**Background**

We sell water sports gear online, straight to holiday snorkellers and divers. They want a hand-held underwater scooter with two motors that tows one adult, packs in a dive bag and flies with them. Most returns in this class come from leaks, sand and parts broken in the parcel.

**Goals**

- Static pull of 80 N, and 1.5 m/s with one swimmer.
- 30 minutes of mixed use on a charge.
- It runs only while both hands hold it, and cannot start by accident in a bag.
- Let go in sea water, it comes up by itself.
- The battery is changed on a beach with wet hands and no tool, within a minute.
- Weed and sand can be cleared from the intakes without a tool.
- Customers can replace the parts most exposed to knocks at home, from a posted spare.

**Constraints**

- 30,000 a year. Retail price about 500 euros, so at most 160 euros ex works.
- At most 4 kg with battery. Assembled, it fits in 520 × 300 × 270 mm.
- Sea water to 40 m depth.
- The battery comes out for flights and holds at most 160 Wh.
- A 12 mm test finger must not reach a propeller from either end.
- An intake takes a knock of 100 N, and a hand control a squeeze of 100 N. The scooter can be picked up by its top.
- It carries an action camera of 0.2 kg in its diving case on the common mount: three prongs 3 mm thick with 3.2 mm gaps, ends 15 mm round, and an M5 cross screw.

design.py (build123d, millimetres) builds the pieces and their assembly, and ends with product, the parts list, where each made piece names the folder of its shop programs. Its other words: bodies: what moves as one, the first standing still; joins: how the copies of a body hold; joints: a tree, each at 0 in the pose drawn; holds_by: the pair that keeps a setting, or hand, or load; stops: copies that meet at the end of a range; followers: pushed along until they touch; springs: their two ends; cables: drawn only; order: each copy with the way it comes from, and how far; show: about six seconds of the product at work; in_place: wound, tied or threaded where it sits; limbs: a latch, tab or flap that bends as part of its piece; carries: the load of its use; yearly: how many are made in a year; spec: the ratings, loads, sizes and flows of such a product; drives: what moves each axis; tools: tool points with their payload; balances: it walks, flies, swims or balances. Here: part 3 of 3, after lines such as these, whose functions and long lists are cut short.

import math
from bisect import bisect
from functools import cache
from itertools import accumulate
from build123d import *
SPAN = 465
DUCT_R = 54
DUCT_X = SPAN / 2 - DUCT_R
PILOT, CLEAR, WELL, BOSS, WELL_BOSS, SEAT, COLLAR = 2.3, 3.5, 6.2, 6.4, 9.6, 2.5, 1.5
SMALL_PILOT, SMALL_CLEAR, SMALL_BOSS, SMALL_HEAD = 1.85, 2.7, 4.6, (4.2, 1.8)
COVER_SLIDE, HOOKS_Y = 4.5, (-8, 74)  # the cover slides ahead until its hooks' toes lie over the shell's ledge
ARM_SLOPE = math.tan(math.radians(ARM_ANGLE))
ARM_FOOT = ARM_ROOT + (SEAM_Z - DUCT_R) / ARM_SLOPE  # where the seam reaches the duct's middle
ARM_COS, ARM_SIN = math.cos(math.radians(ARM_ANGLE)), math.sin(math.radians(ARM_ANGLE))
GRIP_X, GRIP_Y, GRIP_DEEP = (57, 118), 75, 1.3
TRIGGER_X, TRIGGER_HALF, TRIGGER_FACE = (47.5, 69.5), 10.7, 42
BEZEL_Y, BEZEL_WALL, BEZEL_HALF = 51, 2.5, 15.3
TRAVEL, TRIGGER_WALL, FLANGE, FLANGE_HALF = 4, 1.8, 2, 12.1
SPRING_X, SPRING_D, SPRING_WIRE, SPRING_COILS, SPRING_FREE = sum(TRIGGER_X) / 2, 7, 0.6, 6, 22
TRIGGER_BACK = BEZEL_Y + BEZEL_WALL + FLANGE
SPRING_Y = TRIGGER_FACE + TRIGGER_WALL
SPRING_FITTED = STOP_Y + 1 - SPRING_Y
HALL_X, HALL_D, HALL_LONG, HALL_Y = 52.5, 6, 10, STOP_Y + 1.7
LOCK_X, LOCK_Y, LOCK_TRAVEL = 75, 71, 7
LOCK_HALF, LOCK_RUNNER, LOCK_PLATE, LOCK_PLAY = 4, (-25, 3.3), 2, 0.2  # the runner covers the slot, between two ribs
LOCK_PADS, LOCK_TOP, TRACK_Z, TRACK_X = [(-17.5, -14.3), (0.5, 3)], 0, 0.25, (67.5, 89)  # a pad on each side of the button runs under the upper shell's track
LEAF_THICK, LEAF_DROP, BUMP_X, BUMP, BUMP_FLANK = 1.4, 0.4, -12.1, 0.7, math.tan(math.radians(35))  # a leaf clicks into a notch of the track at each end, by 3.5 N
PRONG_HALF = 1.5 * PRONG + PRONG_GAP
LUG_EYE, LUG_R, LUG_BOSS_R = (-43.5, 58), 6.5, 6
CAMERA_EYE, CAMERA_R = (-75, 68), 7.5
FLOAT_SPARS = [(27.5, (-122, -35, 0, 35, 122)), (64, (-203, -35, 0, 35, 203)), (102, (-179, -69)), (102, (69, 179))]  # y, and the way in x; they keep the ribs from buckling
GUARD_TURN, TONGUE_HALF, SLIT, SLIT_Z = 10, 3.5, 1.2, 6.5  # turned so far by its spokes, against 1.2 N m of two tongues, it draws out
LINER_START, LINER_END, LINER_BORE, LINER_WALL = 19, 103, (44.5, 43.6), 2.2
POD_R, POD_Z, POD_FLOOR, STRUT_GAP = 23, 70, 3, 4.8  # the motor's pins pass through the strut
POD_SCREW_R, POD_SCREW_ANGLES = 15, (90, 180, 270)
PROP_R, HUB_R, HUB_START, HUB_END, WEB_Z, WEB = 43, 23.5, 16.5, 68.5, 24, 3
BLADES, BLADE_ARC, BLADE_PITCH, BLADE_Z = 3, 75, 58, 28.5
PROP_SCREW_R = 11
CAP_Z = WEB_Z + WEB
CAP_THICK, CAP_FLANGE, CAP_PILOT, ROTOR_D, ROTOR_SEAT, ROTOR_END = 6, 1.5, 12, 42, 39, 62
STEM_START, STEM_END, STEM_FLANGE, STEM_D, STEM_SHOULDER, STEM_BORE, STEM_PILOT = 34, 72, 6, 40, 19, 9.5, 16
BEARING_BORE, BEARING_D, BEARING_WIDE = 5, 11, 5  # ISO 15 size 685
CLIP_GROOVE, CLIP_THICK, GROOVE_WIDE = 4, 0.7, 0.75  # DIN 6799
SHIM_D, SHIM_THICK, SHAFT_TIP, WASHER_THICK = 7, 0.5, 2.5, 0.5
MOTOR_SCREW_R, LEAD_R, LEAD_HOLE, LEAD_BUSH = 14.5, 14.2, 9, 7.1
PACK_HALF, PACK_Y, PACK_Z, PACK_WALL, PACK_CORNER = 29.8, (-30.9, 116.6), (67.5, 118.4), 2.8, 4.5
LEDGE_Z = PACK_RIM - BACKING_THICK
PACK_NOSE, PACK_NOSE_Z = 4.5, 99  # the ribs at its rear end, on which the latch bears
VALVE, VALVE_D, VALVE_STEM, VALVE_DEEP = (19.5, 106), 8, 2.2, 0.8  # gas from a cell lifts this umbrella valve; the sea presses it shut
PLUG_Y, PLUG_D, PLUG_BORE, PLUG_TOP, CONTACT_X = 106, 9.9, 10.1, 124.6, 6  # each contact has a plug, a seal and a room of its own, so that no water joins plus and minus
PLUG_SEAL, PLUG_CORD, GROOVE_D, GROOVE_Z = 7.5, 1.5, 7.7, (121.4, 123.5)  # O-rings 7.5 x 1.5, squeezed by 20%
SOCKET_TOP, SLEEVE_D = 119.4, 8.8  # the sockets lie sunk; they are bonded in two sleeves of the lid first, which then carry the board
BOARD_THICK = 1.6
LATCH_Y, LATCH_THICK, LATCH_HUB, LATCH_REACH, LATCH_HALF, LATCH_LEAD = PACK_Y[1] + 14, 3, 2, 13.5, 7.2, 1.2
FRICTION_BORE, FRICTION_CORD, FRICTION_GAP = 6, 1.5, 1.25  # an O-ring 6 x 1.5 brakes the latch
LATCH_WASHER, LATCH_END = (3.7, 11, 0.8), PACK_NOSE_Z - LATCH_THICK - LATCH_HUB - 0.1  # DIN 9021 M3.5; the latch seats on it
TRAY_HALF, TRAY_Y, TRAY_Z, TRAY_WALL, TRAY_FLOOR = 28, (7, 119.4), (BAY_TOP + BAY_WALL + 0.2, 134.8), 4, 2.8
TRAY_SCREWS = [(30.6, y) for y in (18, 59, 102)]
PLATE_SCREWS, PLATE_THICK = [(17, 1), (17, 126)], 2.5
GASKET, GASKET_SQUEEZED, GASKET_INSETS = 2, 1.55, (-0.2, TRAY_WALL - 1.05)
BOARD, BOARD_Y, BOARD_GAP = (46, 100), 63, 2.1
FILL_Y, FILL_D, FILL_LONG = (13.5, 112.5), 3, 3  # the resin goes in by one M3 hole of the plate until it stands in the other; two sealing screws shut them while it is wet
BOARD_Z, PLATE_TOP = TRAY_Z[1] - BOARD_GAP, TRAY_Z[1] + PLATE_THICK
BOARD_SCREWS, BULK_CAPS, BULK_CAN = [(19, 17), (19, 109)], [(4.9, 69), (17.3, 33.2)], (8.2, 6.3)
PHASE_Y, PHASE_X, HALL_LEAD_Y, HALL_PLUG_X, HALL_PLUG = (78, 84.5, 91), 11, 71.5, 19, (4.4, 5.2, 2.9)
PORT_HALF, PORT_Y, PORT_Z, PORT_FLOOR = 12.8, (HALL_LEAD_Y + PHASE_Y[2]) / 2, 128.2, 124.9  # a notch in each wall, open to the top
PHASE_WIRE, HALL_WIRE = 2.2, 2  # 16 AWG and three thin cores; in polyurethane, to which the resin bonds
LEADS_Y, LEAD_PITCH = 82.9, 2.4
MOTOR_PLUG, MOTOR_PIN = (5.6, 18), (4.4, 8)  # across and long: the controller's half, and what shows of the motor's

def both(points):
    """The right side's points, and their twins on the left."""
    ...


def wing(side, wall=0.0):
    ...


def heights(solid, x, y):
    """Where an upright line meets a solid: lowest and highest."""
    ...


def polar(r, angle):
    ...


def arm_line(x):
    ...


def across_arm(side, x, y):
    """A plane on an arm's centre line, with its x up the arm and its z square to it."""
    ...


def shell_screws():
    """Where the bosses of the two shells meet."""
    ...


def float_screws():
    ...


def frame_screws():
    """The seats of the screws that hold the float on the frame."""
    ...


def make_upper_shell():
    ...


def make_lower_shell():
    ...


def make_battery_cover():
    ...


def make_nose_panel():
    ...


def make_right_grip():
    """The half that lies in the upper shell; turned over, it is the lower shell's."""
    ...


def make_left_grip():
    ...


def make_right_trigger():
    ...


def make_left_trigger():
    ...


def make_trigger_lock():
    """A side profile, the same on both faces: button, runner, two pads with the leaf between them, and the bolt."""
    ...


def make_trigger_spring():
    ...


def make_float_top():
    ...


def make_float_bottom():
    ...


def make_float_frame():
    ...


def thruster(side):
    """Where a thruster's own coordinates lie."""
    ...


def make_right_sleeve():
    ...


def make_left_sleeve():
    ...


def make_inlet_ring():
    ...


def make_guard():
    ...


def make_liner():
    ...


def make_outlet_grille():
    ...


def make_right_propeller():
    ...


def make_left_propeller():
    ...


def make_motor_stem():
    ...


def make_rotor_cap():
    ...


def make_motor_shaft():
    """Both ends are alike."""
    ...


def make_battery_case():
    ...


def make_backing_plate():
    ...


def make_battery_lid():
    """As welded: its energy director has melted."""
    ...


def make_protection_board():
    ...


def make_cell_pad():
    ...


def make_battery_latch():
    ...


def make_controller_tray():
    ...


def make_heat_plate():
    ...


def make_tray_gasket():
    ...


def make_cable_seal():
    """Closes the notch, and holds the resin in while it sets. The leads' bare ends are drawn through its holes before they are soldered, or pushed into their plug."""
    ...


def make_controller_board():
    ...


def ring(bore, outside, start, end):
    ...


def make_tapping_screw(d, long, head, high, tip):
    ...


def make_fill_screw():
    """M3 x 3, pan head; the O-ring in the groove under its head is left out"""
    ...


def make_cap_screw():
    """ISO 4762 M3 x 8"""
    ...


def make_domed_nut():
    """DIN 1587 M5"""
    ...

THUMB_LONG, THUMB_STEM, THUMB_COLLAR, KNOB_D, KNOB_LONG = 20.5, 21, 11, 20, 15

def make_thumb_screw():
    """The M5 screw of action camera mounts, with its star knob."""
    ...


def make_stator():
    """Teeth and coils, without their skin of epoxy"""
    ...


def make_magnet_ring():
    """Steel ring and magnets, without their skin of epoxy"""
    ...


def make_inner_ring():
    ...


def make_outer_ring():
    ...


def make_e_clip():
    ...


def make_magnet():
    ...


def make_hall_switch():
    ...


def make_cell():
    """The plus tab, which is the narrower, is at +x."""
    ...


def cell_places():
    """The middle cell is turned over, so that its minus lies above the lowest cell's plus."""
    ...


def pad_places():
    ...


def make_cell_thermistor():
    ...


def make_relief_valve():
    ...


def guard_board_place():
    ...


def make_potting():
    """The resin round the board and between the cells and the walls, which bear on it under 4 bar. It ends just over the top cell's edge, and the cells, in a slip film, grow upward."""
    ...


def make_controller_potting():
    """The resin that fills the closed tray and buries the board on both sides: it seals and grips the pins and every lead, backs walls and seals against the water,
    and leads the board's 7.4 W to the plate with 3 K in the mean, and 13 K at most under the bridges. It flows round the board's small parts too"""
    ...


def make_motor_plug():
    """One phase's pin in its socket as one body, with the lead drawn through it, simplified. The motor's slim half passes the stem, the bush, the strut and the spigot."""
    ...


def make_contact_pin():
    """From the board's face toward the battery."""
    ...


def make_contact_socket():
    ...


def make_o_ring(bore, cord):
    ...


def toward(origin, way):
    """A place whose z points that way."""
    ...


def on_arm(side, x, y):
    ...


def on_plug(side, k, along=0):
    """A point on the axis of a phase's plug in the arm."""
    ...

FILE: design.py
def phase_lead(side, k):
    """From a stator through the hollow strut, and by its plug in the arm, to its bridge on the board."""
    r, y, slope = LEAD_R + 2.3 * (1 - k), LEADS_Y + LEAD_PITCH * (k - 1), (-side, 0, ARM_SLOPE)
    inward, aft, reach = (-side, 0, 0), (0, 1, 0), (MOTOR_PLUG[1] + MOTOR_PIN[1]) / 2
    way = [((DUCT_X - r, ROTOR_END, DUCT_R), aft), ((DUCT_X - r, POD_Z + 2, DUCT_R), aft), ((DUCT_X - LEAD_R - 11, y, DUCT_R), inward), ((ARM_FOOT + 6, y, DUCT_R), inward),
           (on_arm(1, ARM_FOOT - 6, y), slope), (on_plug(1, k, -reach), slope), (on_plug(1, k, reach), slope), ((48, (y + PHASE_Y[k]) / 2, arm_line(48) + 3), slope),
           ((TRAY_HALF + 2.5, PHASE_Y[k], PORT_Z), inward), ((TRAY_HALF - TRAY_WALL, PHASE_Y[k], PORT_Z), inward), ((PHASE_X, PHASE_Y[k], BOARD_Z - BOARD_THICK - PHASE_WIRE / 2), (-side, 0, 0.3))]
    return [["body", [side * p[0], *p[1:]], list(d)] for p, d in way]


def hall_lead(side):
    y, slope, inward = HALL_Y + HALL_LONG, (-side, 0, ARM_SLOPE), (-side, 0, 0)
    way = [(on_arm(1, HALL_X, y), (0, 1, 0)), (on_arm(1, HALL_X - 6, y + 7.5), slope), ((TRAY_HALF + 2.5, HALL_LEAD_Y, PORT_Z), inward), ((TRAY_HALF - TRAY_WALL, HALL_LEAD_Y, PORT_Z), inward),
           ((HALL_PLUG_X, HALL_LEAD_Y, BOARD_Z - BOARD_THICK - 1.9), (-side, 0, 0.4))]
    return [["body", [side * p[0], *p[1:]], list(d)] for p, d in way]


def turned_over(side):
    """Carries a grip from the upper shell to the lower."""
    middle = Location(on_arm(side, sum(GRIP_X) / 2, 0))
    return middle * Location((0, 0, 0), (0, 180, 0)) * middle.inverse()


SIDES = (-1, 1)  # copy 1 is on the left, copy 2 on the right
UP, DOWN, AFT, AHEAD, LEFT, RIGHT = (0, 0, 1), (0, 0, -1), (0, 1, 0), (0, -1, 0), (-1, 0, 0), (1, 0, 0)

if __name__ == "__main__":
    long_screw, short_screw, small_screw = (make_tapping_screw(*sizes) for sizes in ((2.9, 13, 5.5, 2.4, 2.3), (2.9, 9.5, 5.5, 2.4, 2.3), (2.2, 6.5, *SMALL_HEAD, 1.8)))
    cap_screw, nut, cell, seal, spring = make_cap_screw(), make_domed_nut(), make_cell(), make_cable_seal(), make_trigger_spring()
    inlet_ring, guard, liner, outlet, stem, stator = make_inlet_ring(), make_guard(), make_liner(), make_outlet_grille(), make_motor_stem(), make_stator()
    cap, shaft, magnet_ring, clip, inner, outer = make_rotor_cap(), make_motor_shaft(), make_magnet_ring(), make_e_clip(), make_inner_ring(), make_outer_ring()
    magnet, hall, pin, socket, fill_screw = make_magnet(), make_hall_switch(), make_contact_pin(), make_contact_socket(), make_fill_screw()
    washer, shim, motor_plug = ring(3.2, 7, 0, WASHER_THICK), ring(BEARING_BORE + 0.05, SHIM_D, 0, SHIM_THICK), make_motor_plug()
    left_grip, right_grip, lock, pad, contact_seal = make_left_grip(), make_right_grip(), make_trigger_lock(), make_cell_pad(), make_o_ring(PLUG_SEAL, PLUG_CORD)
    ducts, locks = [thruster(side) for side in SIDES], [across_arm(side, LOCK_X, LOCK_Y).location for side in SIDES]
    bearings = [duct * Location((0, 0, z)) for duct in ducts for z in (STEM_START, STEM_END - BEARING_WIDE)]
    assembly = Compound(children=[
        Location() * make_lower_shell(),  # Lower shell-1
        Location() * make_upper_shell(),  # Upper shell-1
        Location() * make_battery_cover(),  # Battery cover-1
        Location() * make_nose_panel(),  # Nose panel-1
        *[place * left_grip for place in (Location(), turned_over(-1))],  # Left grip
        *[place * right_grip for place in (Location(), turned_over(1))],  # Right grip
        *[toward((x, y, z - SEAT), DOWN) * long_screw for x, y, z in shell_screws()],  # Shell screw
        Location() * make_left_trigger(),  # Left trigger-1
        Location() * make_right_trigger(),  # Right trigger-1
        *[toward(on_arm(side, SPRING_X, SPRING_Y), AFT) * spring for side in SIDES],  # Trigger spring
        *[toward(on_arm(side, HALL_X, TRIGGER_BACK - 0.3), AHEAD) * magnet for side in SIDES],  # Trigger magnet
        *[toward(on_arm(side, HALL_X, HALL_Y), AFT) * hall for side in SIDES],  # Hall switch
        *[place * lock for place in locks],  # Trigger lock
        Location() * make_float_bottom(),  # Float bottom-1
        Location() * make_float_top(),  # Float top-1
        Location() * make_float_frame(),  # Float frame-1
        *[toward((x, y, z - SEAT), DOWN) * long_screw for x, y, z in float_screws()],  # Float screw
        *[toward(at, DOWN) * long_screw for at in frame_screws()],  # Frame screw
        *[Plane((-PRONG_HALF, *eye), x_dir=UP, z_dir=LEFT).location * nut for eye in (LUG_EYE, CAMERA_EYE)],  # Domed nut
        toward((PRONG_HALF, *LUG_EYE), RIGHT) * make_thumb_screw(),  # Thumb screw-1
        Location() * make_left_sleeve(),  # Left sleeve-1
        Location() * make_right_sleeve(),  # Right sleeve-1
        *[duct * inlet_ring for duct in ducts],  # Inlet ring
        *[duct * guard for duct in ducts],  # Inlet guard
        *[duct * liner for duct in ducts],  # Duct liner
        *[duct * outlet for duct in ducts],  # Outlet grille
        *[duct * Location((*polar(POD_SCREW_R, a), LINER_END + SEAT)) * short_screw for duct in ducts for a in POD_SCREW_ANGLES],  # Grille screw
        ducts[0] * make_left_propeller(),  # Left propeller-1
        ducts[1] * make_right_propeller(),  # Right propeller-1
        *[duct * toward((*polar(PROP_SCREW_R, a), WEB_Z), DOWN) * washer for duct in ducts for a in (90, 270)],  # Propeller washer
        *[duct * toward((*polar(PROP_SCREW_R, a), WEB_Z - WASHER_THICK), DOWN) * cap_screw for duct in ducts for a in (90, 270)],  # Propeller screw, thread lock
        *[duct * stem for duct in ducts],  # Motor stem
        *[duct * stator for duct in ducts],  # Stator
        *[duct * cap for duct in ducts],  # Rotor cap
        *[duct * magnet_ring for duct in ducts],  # Rotor
        *[duct * shaft for duct in ducts],  # Motor shaft
        *[duct * Location((0, 0, STEM_END)) * shim for duct in ducts],  # Thrust washer
        *[duct * Location((0, 0, z)) * clip for duct in ducts for z in (WEB_Z - CLIP_THICK, STEM_END + SHIM_THICK)],  # Shaft clip
        *[place * inner for place in bearings],  # Bearing inner ring
        *[place * outer for place in bearings],  # Bearing outer ring
        *[duct * Location((*polar(MOTOR_SCREW_R, a), POD_Z + POD_FLOOR)) * washer for duct in ducts for a in range(45, 360, 90)],  # Motor washer
        *[duct * Location((*polar(MOTOR_SCREW_R, a), POD_Z + POD_FLOOR + WASHER_THICK)) * cap_screw for duct in ducts for a in range(45, 360, 90)],  # Motor screw, nylon patch
        *[toward(on_plug(side, k), (-side, 0, ARM_SLOPE)) * motor_plug for side in SIDES for k in range(3)],  # Motor plug
        Location() * make_controller_tray(),  # Controller tray-1
        Location((0, BOARD_Y, BOARD_Z), (0, 180, 0)) * make_controller_board(),  # Controller board-1
        *[Location((x, y, BOARD_Z)) * small_screw for x, y in both(BOARD_SCREWS)],  # Board screw
        *[toward((side * CONTACT_X, PLUG_Y, BOARD_Z - BOARD_THICK), DOWN) * pin for side in SIDES],  # Contact pin

        *[Plane((side * (TRAY_HALF - TRAY_WALL / 2), PORT_Y, PORT_Z), x_dir=(0, side, 0), z_dir=(side, 0, 0)).location * seal for side in SIDES],  # Cable seal
        Location((0, 0, TRAY_Z[1] - GASKET_SQUEEZED)) * make_tray_gasket(),  # Tray gasket-1
        Location((0, 0, TRAY_Z[1])) * make_heat_plate(),  # Heat plate-1
        Location() * make_controller_potting(),  # Controller potting-1
        *[Location((0, y, PLATE_TOP)) * fill_screw for y in FILL_Y],  # Fill screw
        *[Location((x, y, PLATE_TOP)) * short_screw for x, y in both(TRAY_SCREWS)],  # Tray screw
        *[Location((x, y, PLATE_TOP)) * short_screw for x, y in both(PLATE_SCREWS)],  # Plate screw
        Location() * make_battery_case(),  # Battery case-1
        Location() * make_battery_lid(),  # Battery lid-1
        Location((0, 0, LEDGE_Z)) * make_backing_plate(),  # Backing plate-1
        *[place * cell for place in cell_places()],  # Cell
        *[place * pad for place in pad_places()],  # Cell pad
        Location() * make_cell_thermistor(),  # Cell thermistor-1
        Location((*VALVE, PACK_Z[1] - VALVE_DEEP)) * make_relief_valve(),  # Relief valve-1
        Location() * make_potting(),  # Potting-1
        guard_board_place() * make_protection_board(),  # Protection board-1
        *[Location((side * CONTACT_X, PLUG_Y, SOCKET_TOP)) * socket for side in SIDES],  # Contact socket
        *[Location((side * CONTACT_X, PLUG_Y, sum(GROOVE_Z) / 2)) * contact_seal for side in SIDES],  # Contact seal
        Location((0, LATCH_Y, PACK_NOSE_Z)) * make_battery_latch(),  # Battery latch-1
        Location((0, LATCH_Y, PACK_NOSE_Z - LATCH_THICK - LATCH_HUB / 2)) * make_o_ring(FRICTION_BORE, FRICTION_CORD),  # Friction ring-1
        Location((0, LATCH_Y, LATCH_END)) * ring(*LATCH_WASHER[:2], -LATCH_WASHER[2], 0),  # Latch washer-1
        toward((0, LATCH_Y, LATCH_END - LATCH_WASHER[2]), DOWN) * short_screw,  # Latch screw-1
    ])


def copies(name, count, first=1):
    return [f"{name}-{k}" for k in range(first, first + count)]


def made(folder, material, finish, **more):
    return {"folder": folder, "material": material, "finish": finish, **more}


def stainless(name):
    return {"bought": name, "material": "stainless steel 316", "finish": "stainless steel"}


def put(names, way, travel):
    return {"put": [names] if isinstance(names, str) else names, "from": list(way), "travel": travel}


def tapped(places, start, end, male=False):
    return [{"male": male, "d": 3, "pitch": 0.5, "from": [*p, start], "to": [*p, end]} for p in places]


def thruster_steps(n, hand):
    """Builds thruster n aside."""
    side, rings = SIDES[n - 1], [[f"Bearing inner ring-{k}", f"Bearing outer ring-{k}"] for k in (2 * n - 1, 2 * n)]
    rotor = [{"put": [f"Rotor cap-{n}"]}, put(f"Rotor-{n}", AFT, 10), put(f"Motor shaft-{n}", AFT, 20), put(f"Shaft clip-{2 * n - 1}", (side, 0, 0), 12)]
    motor = [{"put": [f"Motor stem-{n}"]}, put(f"Stator-{n}", AHEAD, 35), put(rings[0], AHEAD, 12), put(rings[1], AFT, 12), {"group": f"rotor {n}", "steps": rotor},
             put(f"@rotor {n}", AHEAD, 50), put(f"Thrust washer-{n}", AFT, 8), put(f"Shaft clip-{2 * n}", (side, 0, 0), 12)]
    core = [{"put": [f"Duct liner-{n}"]}, {"group": f"motor {n}", "steps": motor}, put(f"@motor {n}", AHEAD, 65),
            *(put(copies(name, 4, 4 * n - 3), AFT, 45) for name in ("Motor washer", MOTOR_SCREW)), put(f"{hand} propeller-1", AHEAD, 60),
            *(put(copies(name, 2, 2 * n - 1), AHEAD, 25) for name in ("Propeller washer", PROPELLER_SCREW))]
    steps = [{"put": [f"{hand} sleeve-1"]}, {"group": f"core {n}", "steps": core}, put(f"@core {n}", AHEAD, 95), put(f"Outlet grille-{n}", AFT, 20),
             put(copies("Grille screw", 3, 3 * n - 2), AFT, 25), put(f"Inlet ring-{n}", AHEAD, 15),
             {**put(f"Inlet guard-{n}", AHEAD, 25), "turn": {"at": [side * DUCT_X, 0, DUCT_R], "axis": list(AFT), "angle": -GUARD_TURN}}]
    trigger = [{"put": [f"{hand} trigger-1"]}, put(f"Trigger magnet-{n}", AFT, 8), put(f"Trigger spring-{n}", AFT, 15)]
    return [{"group": f"thruster {n}", "steps": steps}, put(f"@thruster {n}", UP, 50), *(put(f"Motor plug-{3 * n - k}", UP, 30) for k in (1, 0, 2)),
            put(f"Trigger lock-{n}", UP, 35), {"group": f"trigger {n}", "steps": trigger}, put(f"@trigger {n}", UP, 40), put(f"Hall switch-{n}", UP, 30)]


HANDS = list(enumerate(("Left", "Right"), 1))
AQUA, WHITE, BLACK, ORANGE = "#4fd6cb paint", "#f1eff3 plastic", "#111113 plastic", "#e8790f plastic"
MOTOR_SCREW, PROPELLER_SCREW = "Motor screw, nylon patch", "Propeller screw, thread lock"
MOTOR = "frameless outrunner motor 3520, 380 rpm/V, 11.1 V 250 W, potted for salt water"

product = {
    "name": "Twin-propeller underwater scooter with wing float",
    "yearly": 30000,
    "pieces": {
        "Lower shell": made("lower_shell", "PC-ABS", AQUA),
        "Upper shell": made("upper_shell", "PC-ABS", AQUA),
        "Battery cover": made("battery_cover", "PC-ABS", AQUA),
        "Nose panel": made("nose_panel", "PC", BLACK),
        "Left grip": made("left_grip", "rubber EPDM", "#77787f rubber"),
        "Right grip": made("right_grip", "rubber EPDM", "#77787f rubber"),
        "Left trigger": made("left_trigger", "ABS", ORANGE),
        "Right trigger": made("right_trigger", "ABS", ORANGE),
        "Trigger lock": made("trigger_lock", "acetal (POM)", ORANGE),
        "Trigger spring": made("trigger_spring", "stainless steel 304", "stainless steel"),
        "Float bottom": made("float_bottom", "ABS", WHITE),
        "Float top": made("float_top", "ABS", AQUA),
        "Float frame": made("float_frame", "PC", WHITE),
        "Left sleeve": made("left_sleeve", "PC-ABS", AQUA),
        "Right sleeve": made("right_sleeve", "PC-ABS", AQUA),
        "Inlet ring": made("inlet_ring", "ABS", "chrome"),
        "Inlet guard": made("guard", "PC", BLACK),
        "Duct liner": made("liner", "PC", BLACK),
        "Outlet grille": made("outlet_grille", "PC", BLACK),
        "Left propeller": made("left_propeller", "PA6-GF30", ORANGE),
        "Right propeller": made("right_propeller", "PA6-GF30", ORANGE),
        "Motor stem": made("motor_stem", "aluminium 6061-T6", "black anodised aluminium", threads=tapped([polar(MOTOR_SCREW_R, a) for a in range(45, 360, 90)], POD_Z, POD_Z - STEM_FLANGE)),
        "Rotor cap": made("rotor_cap", "aluminium 6061-T6", "black anodised aluminium", threads=tapped([polar(PROP_SCREW_R, a) for a in (90, 270)], CAP_Z, CAP_Z + CAP_THICK)),
        "Motor shaft": made("motor_shaft", "stainless steel 316", "stainless steel"),
        "Controller tray": made("controller_tray", "PBT-GF30", BLACK),
        "Controller board": made("controller_board", "FR4", "green plastic"),
        "Cable seal": made("cable_seal", "silicone", "#77787f rubber"),
        "Tray gasket": made("tray_gasket", "silicone", "#b5402e rubber"),
        "Heat plate": made("heat_plate", "aluminium 5052-H32", "aluminium", threads=tapped([(0, y) for y in FILL_Y], PLATE_THICK, 0)),
        "Battery case": made("battery_case", "ABS", BLACK),
        "Battery lid": made("battery_lid", "ABS", BLACK, set=True),
        "Backing plate": made("backing_plate", "aluminium 5052-H32", "aluminium"),
        "Cell pad": made("cell_pad", "foam", "#3a3a3e rubber"),
        "Protection board": made("protection_board", "FR4", "green plastic"),
        "Battery latch": made("battery_latch", "acetal (POM)", ORANGE),
        "Stator": {"bought": MOTOR, "material": "electrical steel M270-35A", "finish": "copper", "grams": 115},
        "Rotor": {"bought": MOTOR, "material": "stainless steel 430", "finish": "stainless steel", "grams": 80},
        **{f"Bearing {name} ring": {"bought": "BEARING 685", "material": "ceramic", "finish": WHITE} for name in ("inner", "outer")},  # all zirconia: they run in sea water
        "Thrust washer": {**stainless("shim washer 5 x 7 x 0.5"), "grams": 0.1},  # bears on the inner ring alone, and sets the end play
        "Shaft clip": stainless("DIN6799 4"),
        "Cell": {"bought": "lithium polymer pouch cell 13 x 52 x 128, 3.7 V 11 Ah 5C", "finish": "aluminium", "grams": 235},
        "Cell thermistor": {"bought": "film NTC thermistor 10k, 3.6 x 25 x 0.5", "finish": "#b5762e plastic", "grams": 0.1},
        "Relief valve": {"bought": "silicone umbrella relief valve 8 mm, opens at 0.3 bar", "material": "silicone", "finish": "#b5402e rubber"},
        "Potting": {"bought": "two-part flexible polyurethane potting resin", "material": "TPU", "finish": "black rubber"},
        "Controller potting": {"bought": "two-part thermally conductive polyurethane potting resin, 1 W/mK, 1.55 g/cm3", "material": "TPU", "finish": "black rubber", "grams": 66},
        # The magnet gives the switch 11 mT at rest and 70 mT when the trigger is in.
        "Hall switch": {"bought": "potted micropower Hall switch 6 x 10 with lead, open drain, on at 28 mT, off at 22 mT, 3.3 to 24 V, 0.01 mA, IP68", "finish": "black plastic", "grams": 1},
        "Trigger magnet": {"bought": "MAGNET 4x3", "finish": "black paint"},  # N35, coated with epoxy
        "Motor plug": {"bought": "overmoulded single-pole 3.5 mm bullet plug and socket, in its lead's colour, 35 A, IP68", "finish": "black rubber", "grams": 2},
        "Contact pin": {"bought": "gold-plated 4 mm round contact pin with solder tail, 60 A", "material": "brass C360", "finish": "brass", "grams": 2.2},
        "Contact socket": {"bought": "gold-plated 4 mm round contact socket, 60 A", "material": "brass C360", "finish": "brass", "grams": 2},
        "Contact seal": {"bought": "ORING 7.5x1.5", "material": "silicone"},
        "Thumb screw": {"bought": "action camera thumb screw M5, stainless with a plastic star knob", "material": "stainless steel 316", "finish": BLACK, "grams": 9,
                        "threads": [{"male": True, "d": 5, "pitch": 0.8, "from": [0, 0, -8], "to": [0, 0, -THUMB_LONG]}]},
        "Fill screw": {**stainless("sealing screw M3 x 3, pan head with a silicone O-ring under it"), "grams": 0.6, "threads": tapped([(0, 0)], 0, -FILL_LONG, male=True)},
        "Domed nut": stainless("DIN1587 M5"),
        "Friction ring": {"bought": "ORING 6x1.5", "material": "rubber EPDM"},
        "Latch washer": {**stainless("large washer DIN 9021 M3.5, 3.7 x 11 x 0.8"), "grams": 0.5},
        "Board screw": stainless("TAPPING 2.2x6.5"),
        **{name: stainless("ISO4762 M3x8") for name in (MOTOR_SCREW, PROPELLER_SCREW)},
        **{name + " washer": stainless("ISO7089 M3") for name in ("Motor", "Propeller")},
        **{name + " screw": stainless("TAPPING 2.9x13") for name in ("Shell", "Float", "Frame")},
        **{name + " screw": stainless("TAPPING 2.9x9.5") for name in ("Grille", "Tray", "Plate", "Latch")},
    },
    "bodies": {
        "body": ["Lower shell-1"],
        **{f"{hand.lower()} rotor": [f"{hand} propeller-1", f"Rotor cap-{n}", f"Rotor-{n}", f"Motor shaft-{n}", f"Thrust washer-{n}",
                                     *(copy for name in ("Shaft clip", "Propeller washer", PROPELLER_SCREW, "Bearing inner ring") for copy in copies(name, 2, 2 * n - 1))] for n, hand in HANDS},
        **{f"{hand.lower()} button": [f"{hand} trigger-1", f"Trigger magnet-{n}"] for n, hand in HANDS},
        **{f"{hand.lower()} slider": [f"Trigger lock-{n}"] for n, hand in HANDS},
        "latch": ["Battery latch-1"],
    },
    "joins": [
        ["Nose panel-1", "Upper shell-1", "glue"], ["Battery cover-1", "Lower shell-1", "snap"], ["Domed nut-1", "Lower shell-1", "glue"], ["Domed nut-2", "Float frame-1", "glue"],
        ["Float top-1", "Float bottom-1", "glue"],  # along the tongue and the ribs; the glue in each collar seals its screw
        ["Battery lid-1", "Battery case-1", "weld"],  # by ultrasound
        ["Backing plate-1", "Battery lid-1", "glue"], ["Cell thermistor-1", "Cell-2", "glue"],  # both by tape
        *([f"Cell pad-{k}", f"Cell-{j}", "glue"] for k in (1, 2, 3) for j in (k, k + 1) if j < 4),  # the foam is adhesive on both faces
        ["Potting-1", "Battery case-1", "glue"], ["Potting-1", "Protection board-1", "glue"], ["Relief valve-1", "Battery lid-1", "snap"],
        *([name, "Protection board-1", "solder"] for name in (*copies("Cell", 3), *copies("Contact socket", 2), "Cell thermistor-1")),
        *(["Controller potting-1", name, "glue"] for name in ("Controller tray-1", "Controller board-1", "Heat plate-1")),
        *(join for n, hand in HANDS for join in (
            [f"{hand} grip-1", "Upper shell-1", "glue"], [f"{hand} grip-2", "Lower shell-1", "glue"], [f"Trigger magnet-{n}", f"{hand} trigger-1", "glue"],
            [f"Inlet ring-{n}", f"{hand} sleeve-1", "glue"], [f"Inlet guard-{n}", f"Inlet ring-{n}", "snap"], [f"Stator-{n}", f"Motor stem-{n}", "glue"],
            [f"Rotor-{n}", f"Rotor cap-{n}", "glue"], [f"Motor shaft-{n}", f"Rotor cap-{n}", "glue"], *([clip, f"Motor shaft-{n}", "snap"] for clip in copies("Shaft clip", 2, 2 * n - 1)),
            [f"Contact pin-{n}", "Controller tray-1", "glue"], [f"Contact pin-{n}", "Controller board-1", "solder"], [f"Contact socket-{n}", "Battery lid-1", "glue"])),
        *([f"Bearing outer ring-{k}", f"Motor stem-{(k + 1) // 2}", "glue"] for k in range(1, 5)),
    ],
    "joints": [
        *({"name": f"{hand.lower()} propeller", "type": "hinge", "on": "body", "moves": f"{hand.lower()} rotor", "at": [SIDES[n - 1] * DUCT_X, BLADE_Z, DUCT_R], "axis": [0, -SIDES[n - 1], 0]}
          for n, hand in HANDS),
        *({"name": f"{hand.lower()} trigger", "type": "slide", "on": "body", "moves": f"{hand.lower()} button", "at": list(on_arm(SIDES[n - 1], SPRING_X, BEZEL_Y)), "axis": list(AFT),
           "range": [0, TRAVEL]} for n, hand in HANDS),
        *({"name": f"{hand.lower()} lock", "type": "slide", "on": "body", "moves": f"{hand.lower()} slider", "at": list(on_arm(SIDES[n - 1], LOCK_X, LOCK_Y)),
           "axis": [-SIDES[n - 1] * ARM_COS, 0, ARM_SIN], "range": [0, LOCK_TRAVEL], "holds_by": [f"Trigger lock-{n}", "Upper shell-1"]} for n, hand in HANDS),
        {"name": "battery latch", "type": "hinge", "on": "body", "moves": "latch", "at": [0, LATCH_Y, PACK_NOSE_Z], "axis": list(UP), "holds_by": ["Friction ring-1", "Battery latch-1"]},
    ],
    "stops": [{"joint": f"{hand.lower()} {name}", "at": at, "between": [copy, "Lower shell-1"]}
              for n, hand in HANDS for name, copy, end in (("trigger", f"{hand} trigger-1", TRAVEL), ("lock", f"Trigger lock-{n}", LOCK_TRAVEL)) for at in (0, end)],
    "limbs": [{"name": f"{hand.lower()} detent", "of": f"Trigger lock-{n}", "axis": [0, SIDES[n - 1], 0], "range": [0, 4.5],
               "at": list(across_arm(SIDES[n - 1], LOCK_X, LOCK_Y).from_local_coords((LOCK_PADS[1][0] - 1, 0, LOCK_TOP - LEAF_DROP - LEAF_THICK / 2))),
               "box": [[LOCK_PADS[0][1] + 0.5, -LOCK_HALF, LOCK_TOP - LEAF_DROP - LEAF_THICK - 1], [LOCK_PADS[1][0] - 1, LOCK_HALF, TRACK_Z + BUMP + 1]]} for n, hand in HANDS],
    "followers": [{"joint": f"{hand.lower()} detent", "between": [f"{hand.lower()} detent", "Upper shell-1"], "toward": -1} for n, hand in HANDS],
    "springs": [{"copy": f"Trigger spring-{n}", "from": [f"{hand.lower()} button", list(on_arm(SIDES[n - 1], SPRING_X, SPRING_Y))],
                 "to": ["body", list(on_arm(SIDES[n - 1], SPRING_X, SPRING_Y + SPRING_FITTED))]} for n, hand in HANDS],
    # Direct drive. At 380 rpm/V a motor gives 0.025 N m an ampere: 0.45 N m at 19 A, and 0.5 N m at the controller's limit of 21 A.
    # A propeller takes 0.45 N m for 40 N of thrust at 3300 rpm when it stands, and turns at up to 3600 rpm at 1.5 m/s.
    "drives": [{"joint": f"{hand.lower()} propeller", "by": [f"Stator-{n}", f"Rotor-{n}"], "rated": 0.45, "peak": 0.5, "speed": 21600, "brake": False} for n, hand in HANDS],
    "tools": [{"on": "Float frame-1", "at": [0, *CAMERA_EYE], "payload_kg": 0.2}],  # an action camera in its diving case
    "balances": True,  # it swims: with its hull flooded it displaces 3.5 litres, and floats
    # Pack rail: three cells in series, 11.1 V, 22 A mean and 42 A at the drives' limit, through the protection board (it balances the cells, has 60 A of fuses, and trips at 70 A, 56 at the least) and the 4 mm contacts to the controller board.
    # A trip clears some 3 s after a trigger is let go. There is no lamp: the motors sound the charge at each start, and pulse from 10.5 V down.
    # Switched rail: the pack rail through two MOSFETs in series, 80 mA, for the gate drivers and the regulator. Logic rail: 3.3 V, 50 mA, from that regulator, for the processor.
    # Each stator: its own three-phase bridge on the controller board, by three 16 AWG leads (17 A rms at most, in water) through the strut, the motor plugs and a cable seal. No brake; commutation by back EMF.
    # Each Hall switch: on the pack rail, by a three-core lead through the same seal; it opens one of the two MOSFETs. Letting go of either trigger leaves processor and drivers dead, and the scooter draws 0.02 mA.
    "cables": [
        *({"d": PHASE_WIRE, "finish": f"{colour} rubber", "through": phase_lead(side, k)} for side in SIDES for k, colour in enumerate(("blue", "yellow", "red"))),
        *({"d": HALL_WIRE, "finish": "black rubber", "through": hall_lead(side)} for side in SIDES),
    ],
    # The leads are drawn through the cable seals and joined, with the pins, to the open board, which is then lowered into its tray; the Hall switches and the motor plugs' sockets hang on it from then on.
    # The battery is built on its lid, which sets the sockets; its resin goes in last, through the valve's seat.
    # A motor's leads trail aft out of its pod while the liner goes in; their pins are then fed through strut and spigot, before the outlet grille goes on.
    "order": [
        {"put": ["Lower shell-1"]}, put("Domed nut-1", LEFT, 12),
        {"group": "controller", "steps": [
            {"put": ["Controller tray-1"]}, put(copies("Cable seal", 2), UP, 14),
            {"group": "board", "steps": [{"put": ["Controller board-1"]}, put(copies("Contact pin", 2), DOWN, 6)]}, put("@board", UP, 28),
            put(copies("Board screw", 4), UP, 12), put("Tray gasket-1", UP, 8), put("Heat plate-1", UP, 8), put(copies("Tray screw", 6), UP, 15),
            {"put": ["Controller potting-1"], "in_place": "poured"}, put(copies("Fill screw", 2), UP, 8)]},
        put("@controller", UP, 25), put(copies("Plate screw", 4), UP, 15),
        *(step for n, hand in HANDS for step in thruster_steps(n, hand)),
        put("Upper shell-1", UP, 70), put(copies("Shell screw", 8), DOWN, 45), put("Nose panel-1", (0, -1, 1), 30),
        put(["Left grip-1", "Right grip-1"], AFT, 25), put(["Left grip-2", "Right grip-2"], AFT, 25),
        {"group": "battery", "steps": [
            {"put": ["Battery case-1"]},
            {"group": "lid", "steps": [
                {"put": ["Battery lid-1"]}, put(copies("Contact socket", 2), DOWN, 15), put("Backing plate-1", DOWN, 18), put("Protection board-1", AFT, 10),
                {"group": "stack", "steps": [{"put": ["Cell-1"]}, *(put(name, UP, 20) for name in ("Cell pad-1", "Cell-2", "Cell thermistor-1", "Cell pad-2", "Cell-3", "Cell pad-3"))]},
                {"put": ["@stack"], "path": [[0, -10, 0], [0, 0, -20]]}]},
            put("@lid", UP, 55), {"put": ["Potting-1"], "in_place": "poured"}, put("Relief valve-1", UP, 6), put(copies("Contact seal", 2), UP, 10)]},
        put("@battery", DOWN, 60), put("Battery latch-1", DOWN, 12), put("Friction ring-1", DOWN, 12), put("Latch washer-1", DOWN, 12), put("Latch screw-1", DOWN, 20),
        {"group": "float", "steps": [
            {"put": ["Float bottom-1"]}, put("Float top-1", UP, 25), put(copies("Float screw", 12), DOWN, 35), put("Float frame-1", DOWN, 25), put(copies("Frame screw", 4), DOWN, 16),
            put("Domed nut-2", LEFT, 12)]},
        put("@float", AHEAD, 210), put("Thumb screw-1", RIGHT, 25),
        {"put": ["Battery cover-1"], "path": [[0, COVER_SLIDE, 0], [0, 0, -50]]},  # last, as at each change of the battery
    ],
    "show": [
        {"move": {"left trigger": TRAVEL, "right trigger": TRAVEL}, "seconds": 1},
        {"move": {"left propeller": 2160, "right propeller": 2160}, "seconds": 4, "steady": True},
        {"move": {"left trigger": 0, "right trigger": 0}, "seconds": 1},
    ],
    # The swimmer's hands take the thrust of 80 N.
    "carries": [{"on": [*copies("Left grip", 2), *copies("Right grip", 2)], "newtons": 80, "way": list(AFT)}],
    "spec": {"grams": 3500, "size": [SPAN, None, None], "volts": 11.1, "watts": 244, "run_hours": 0.5, "depth_m": 40, "rpm": 3600,
             "loads": [{"on": "Float bottom-1", "newtons": 35, "way": list(UP), "at": [0, FLOAT_SPARS[1][0], heights(wing(-1), 0, FLOAT_SPARS[1][0])[0]]},  # lifted by its float
                       {"on": "Inlet guard-2", "newtons": 100, "way": list(AFT), "at": [DUCT_X, 0, DUCT_R]},  # a knock
                       {"on": "Right trigger-1", "newtons": 100, "way": list(AFT), "at": list(on_arm(1, SPRING_X, TRIGGER_FACE))}]},  # a full grip, which ends on the stop
}
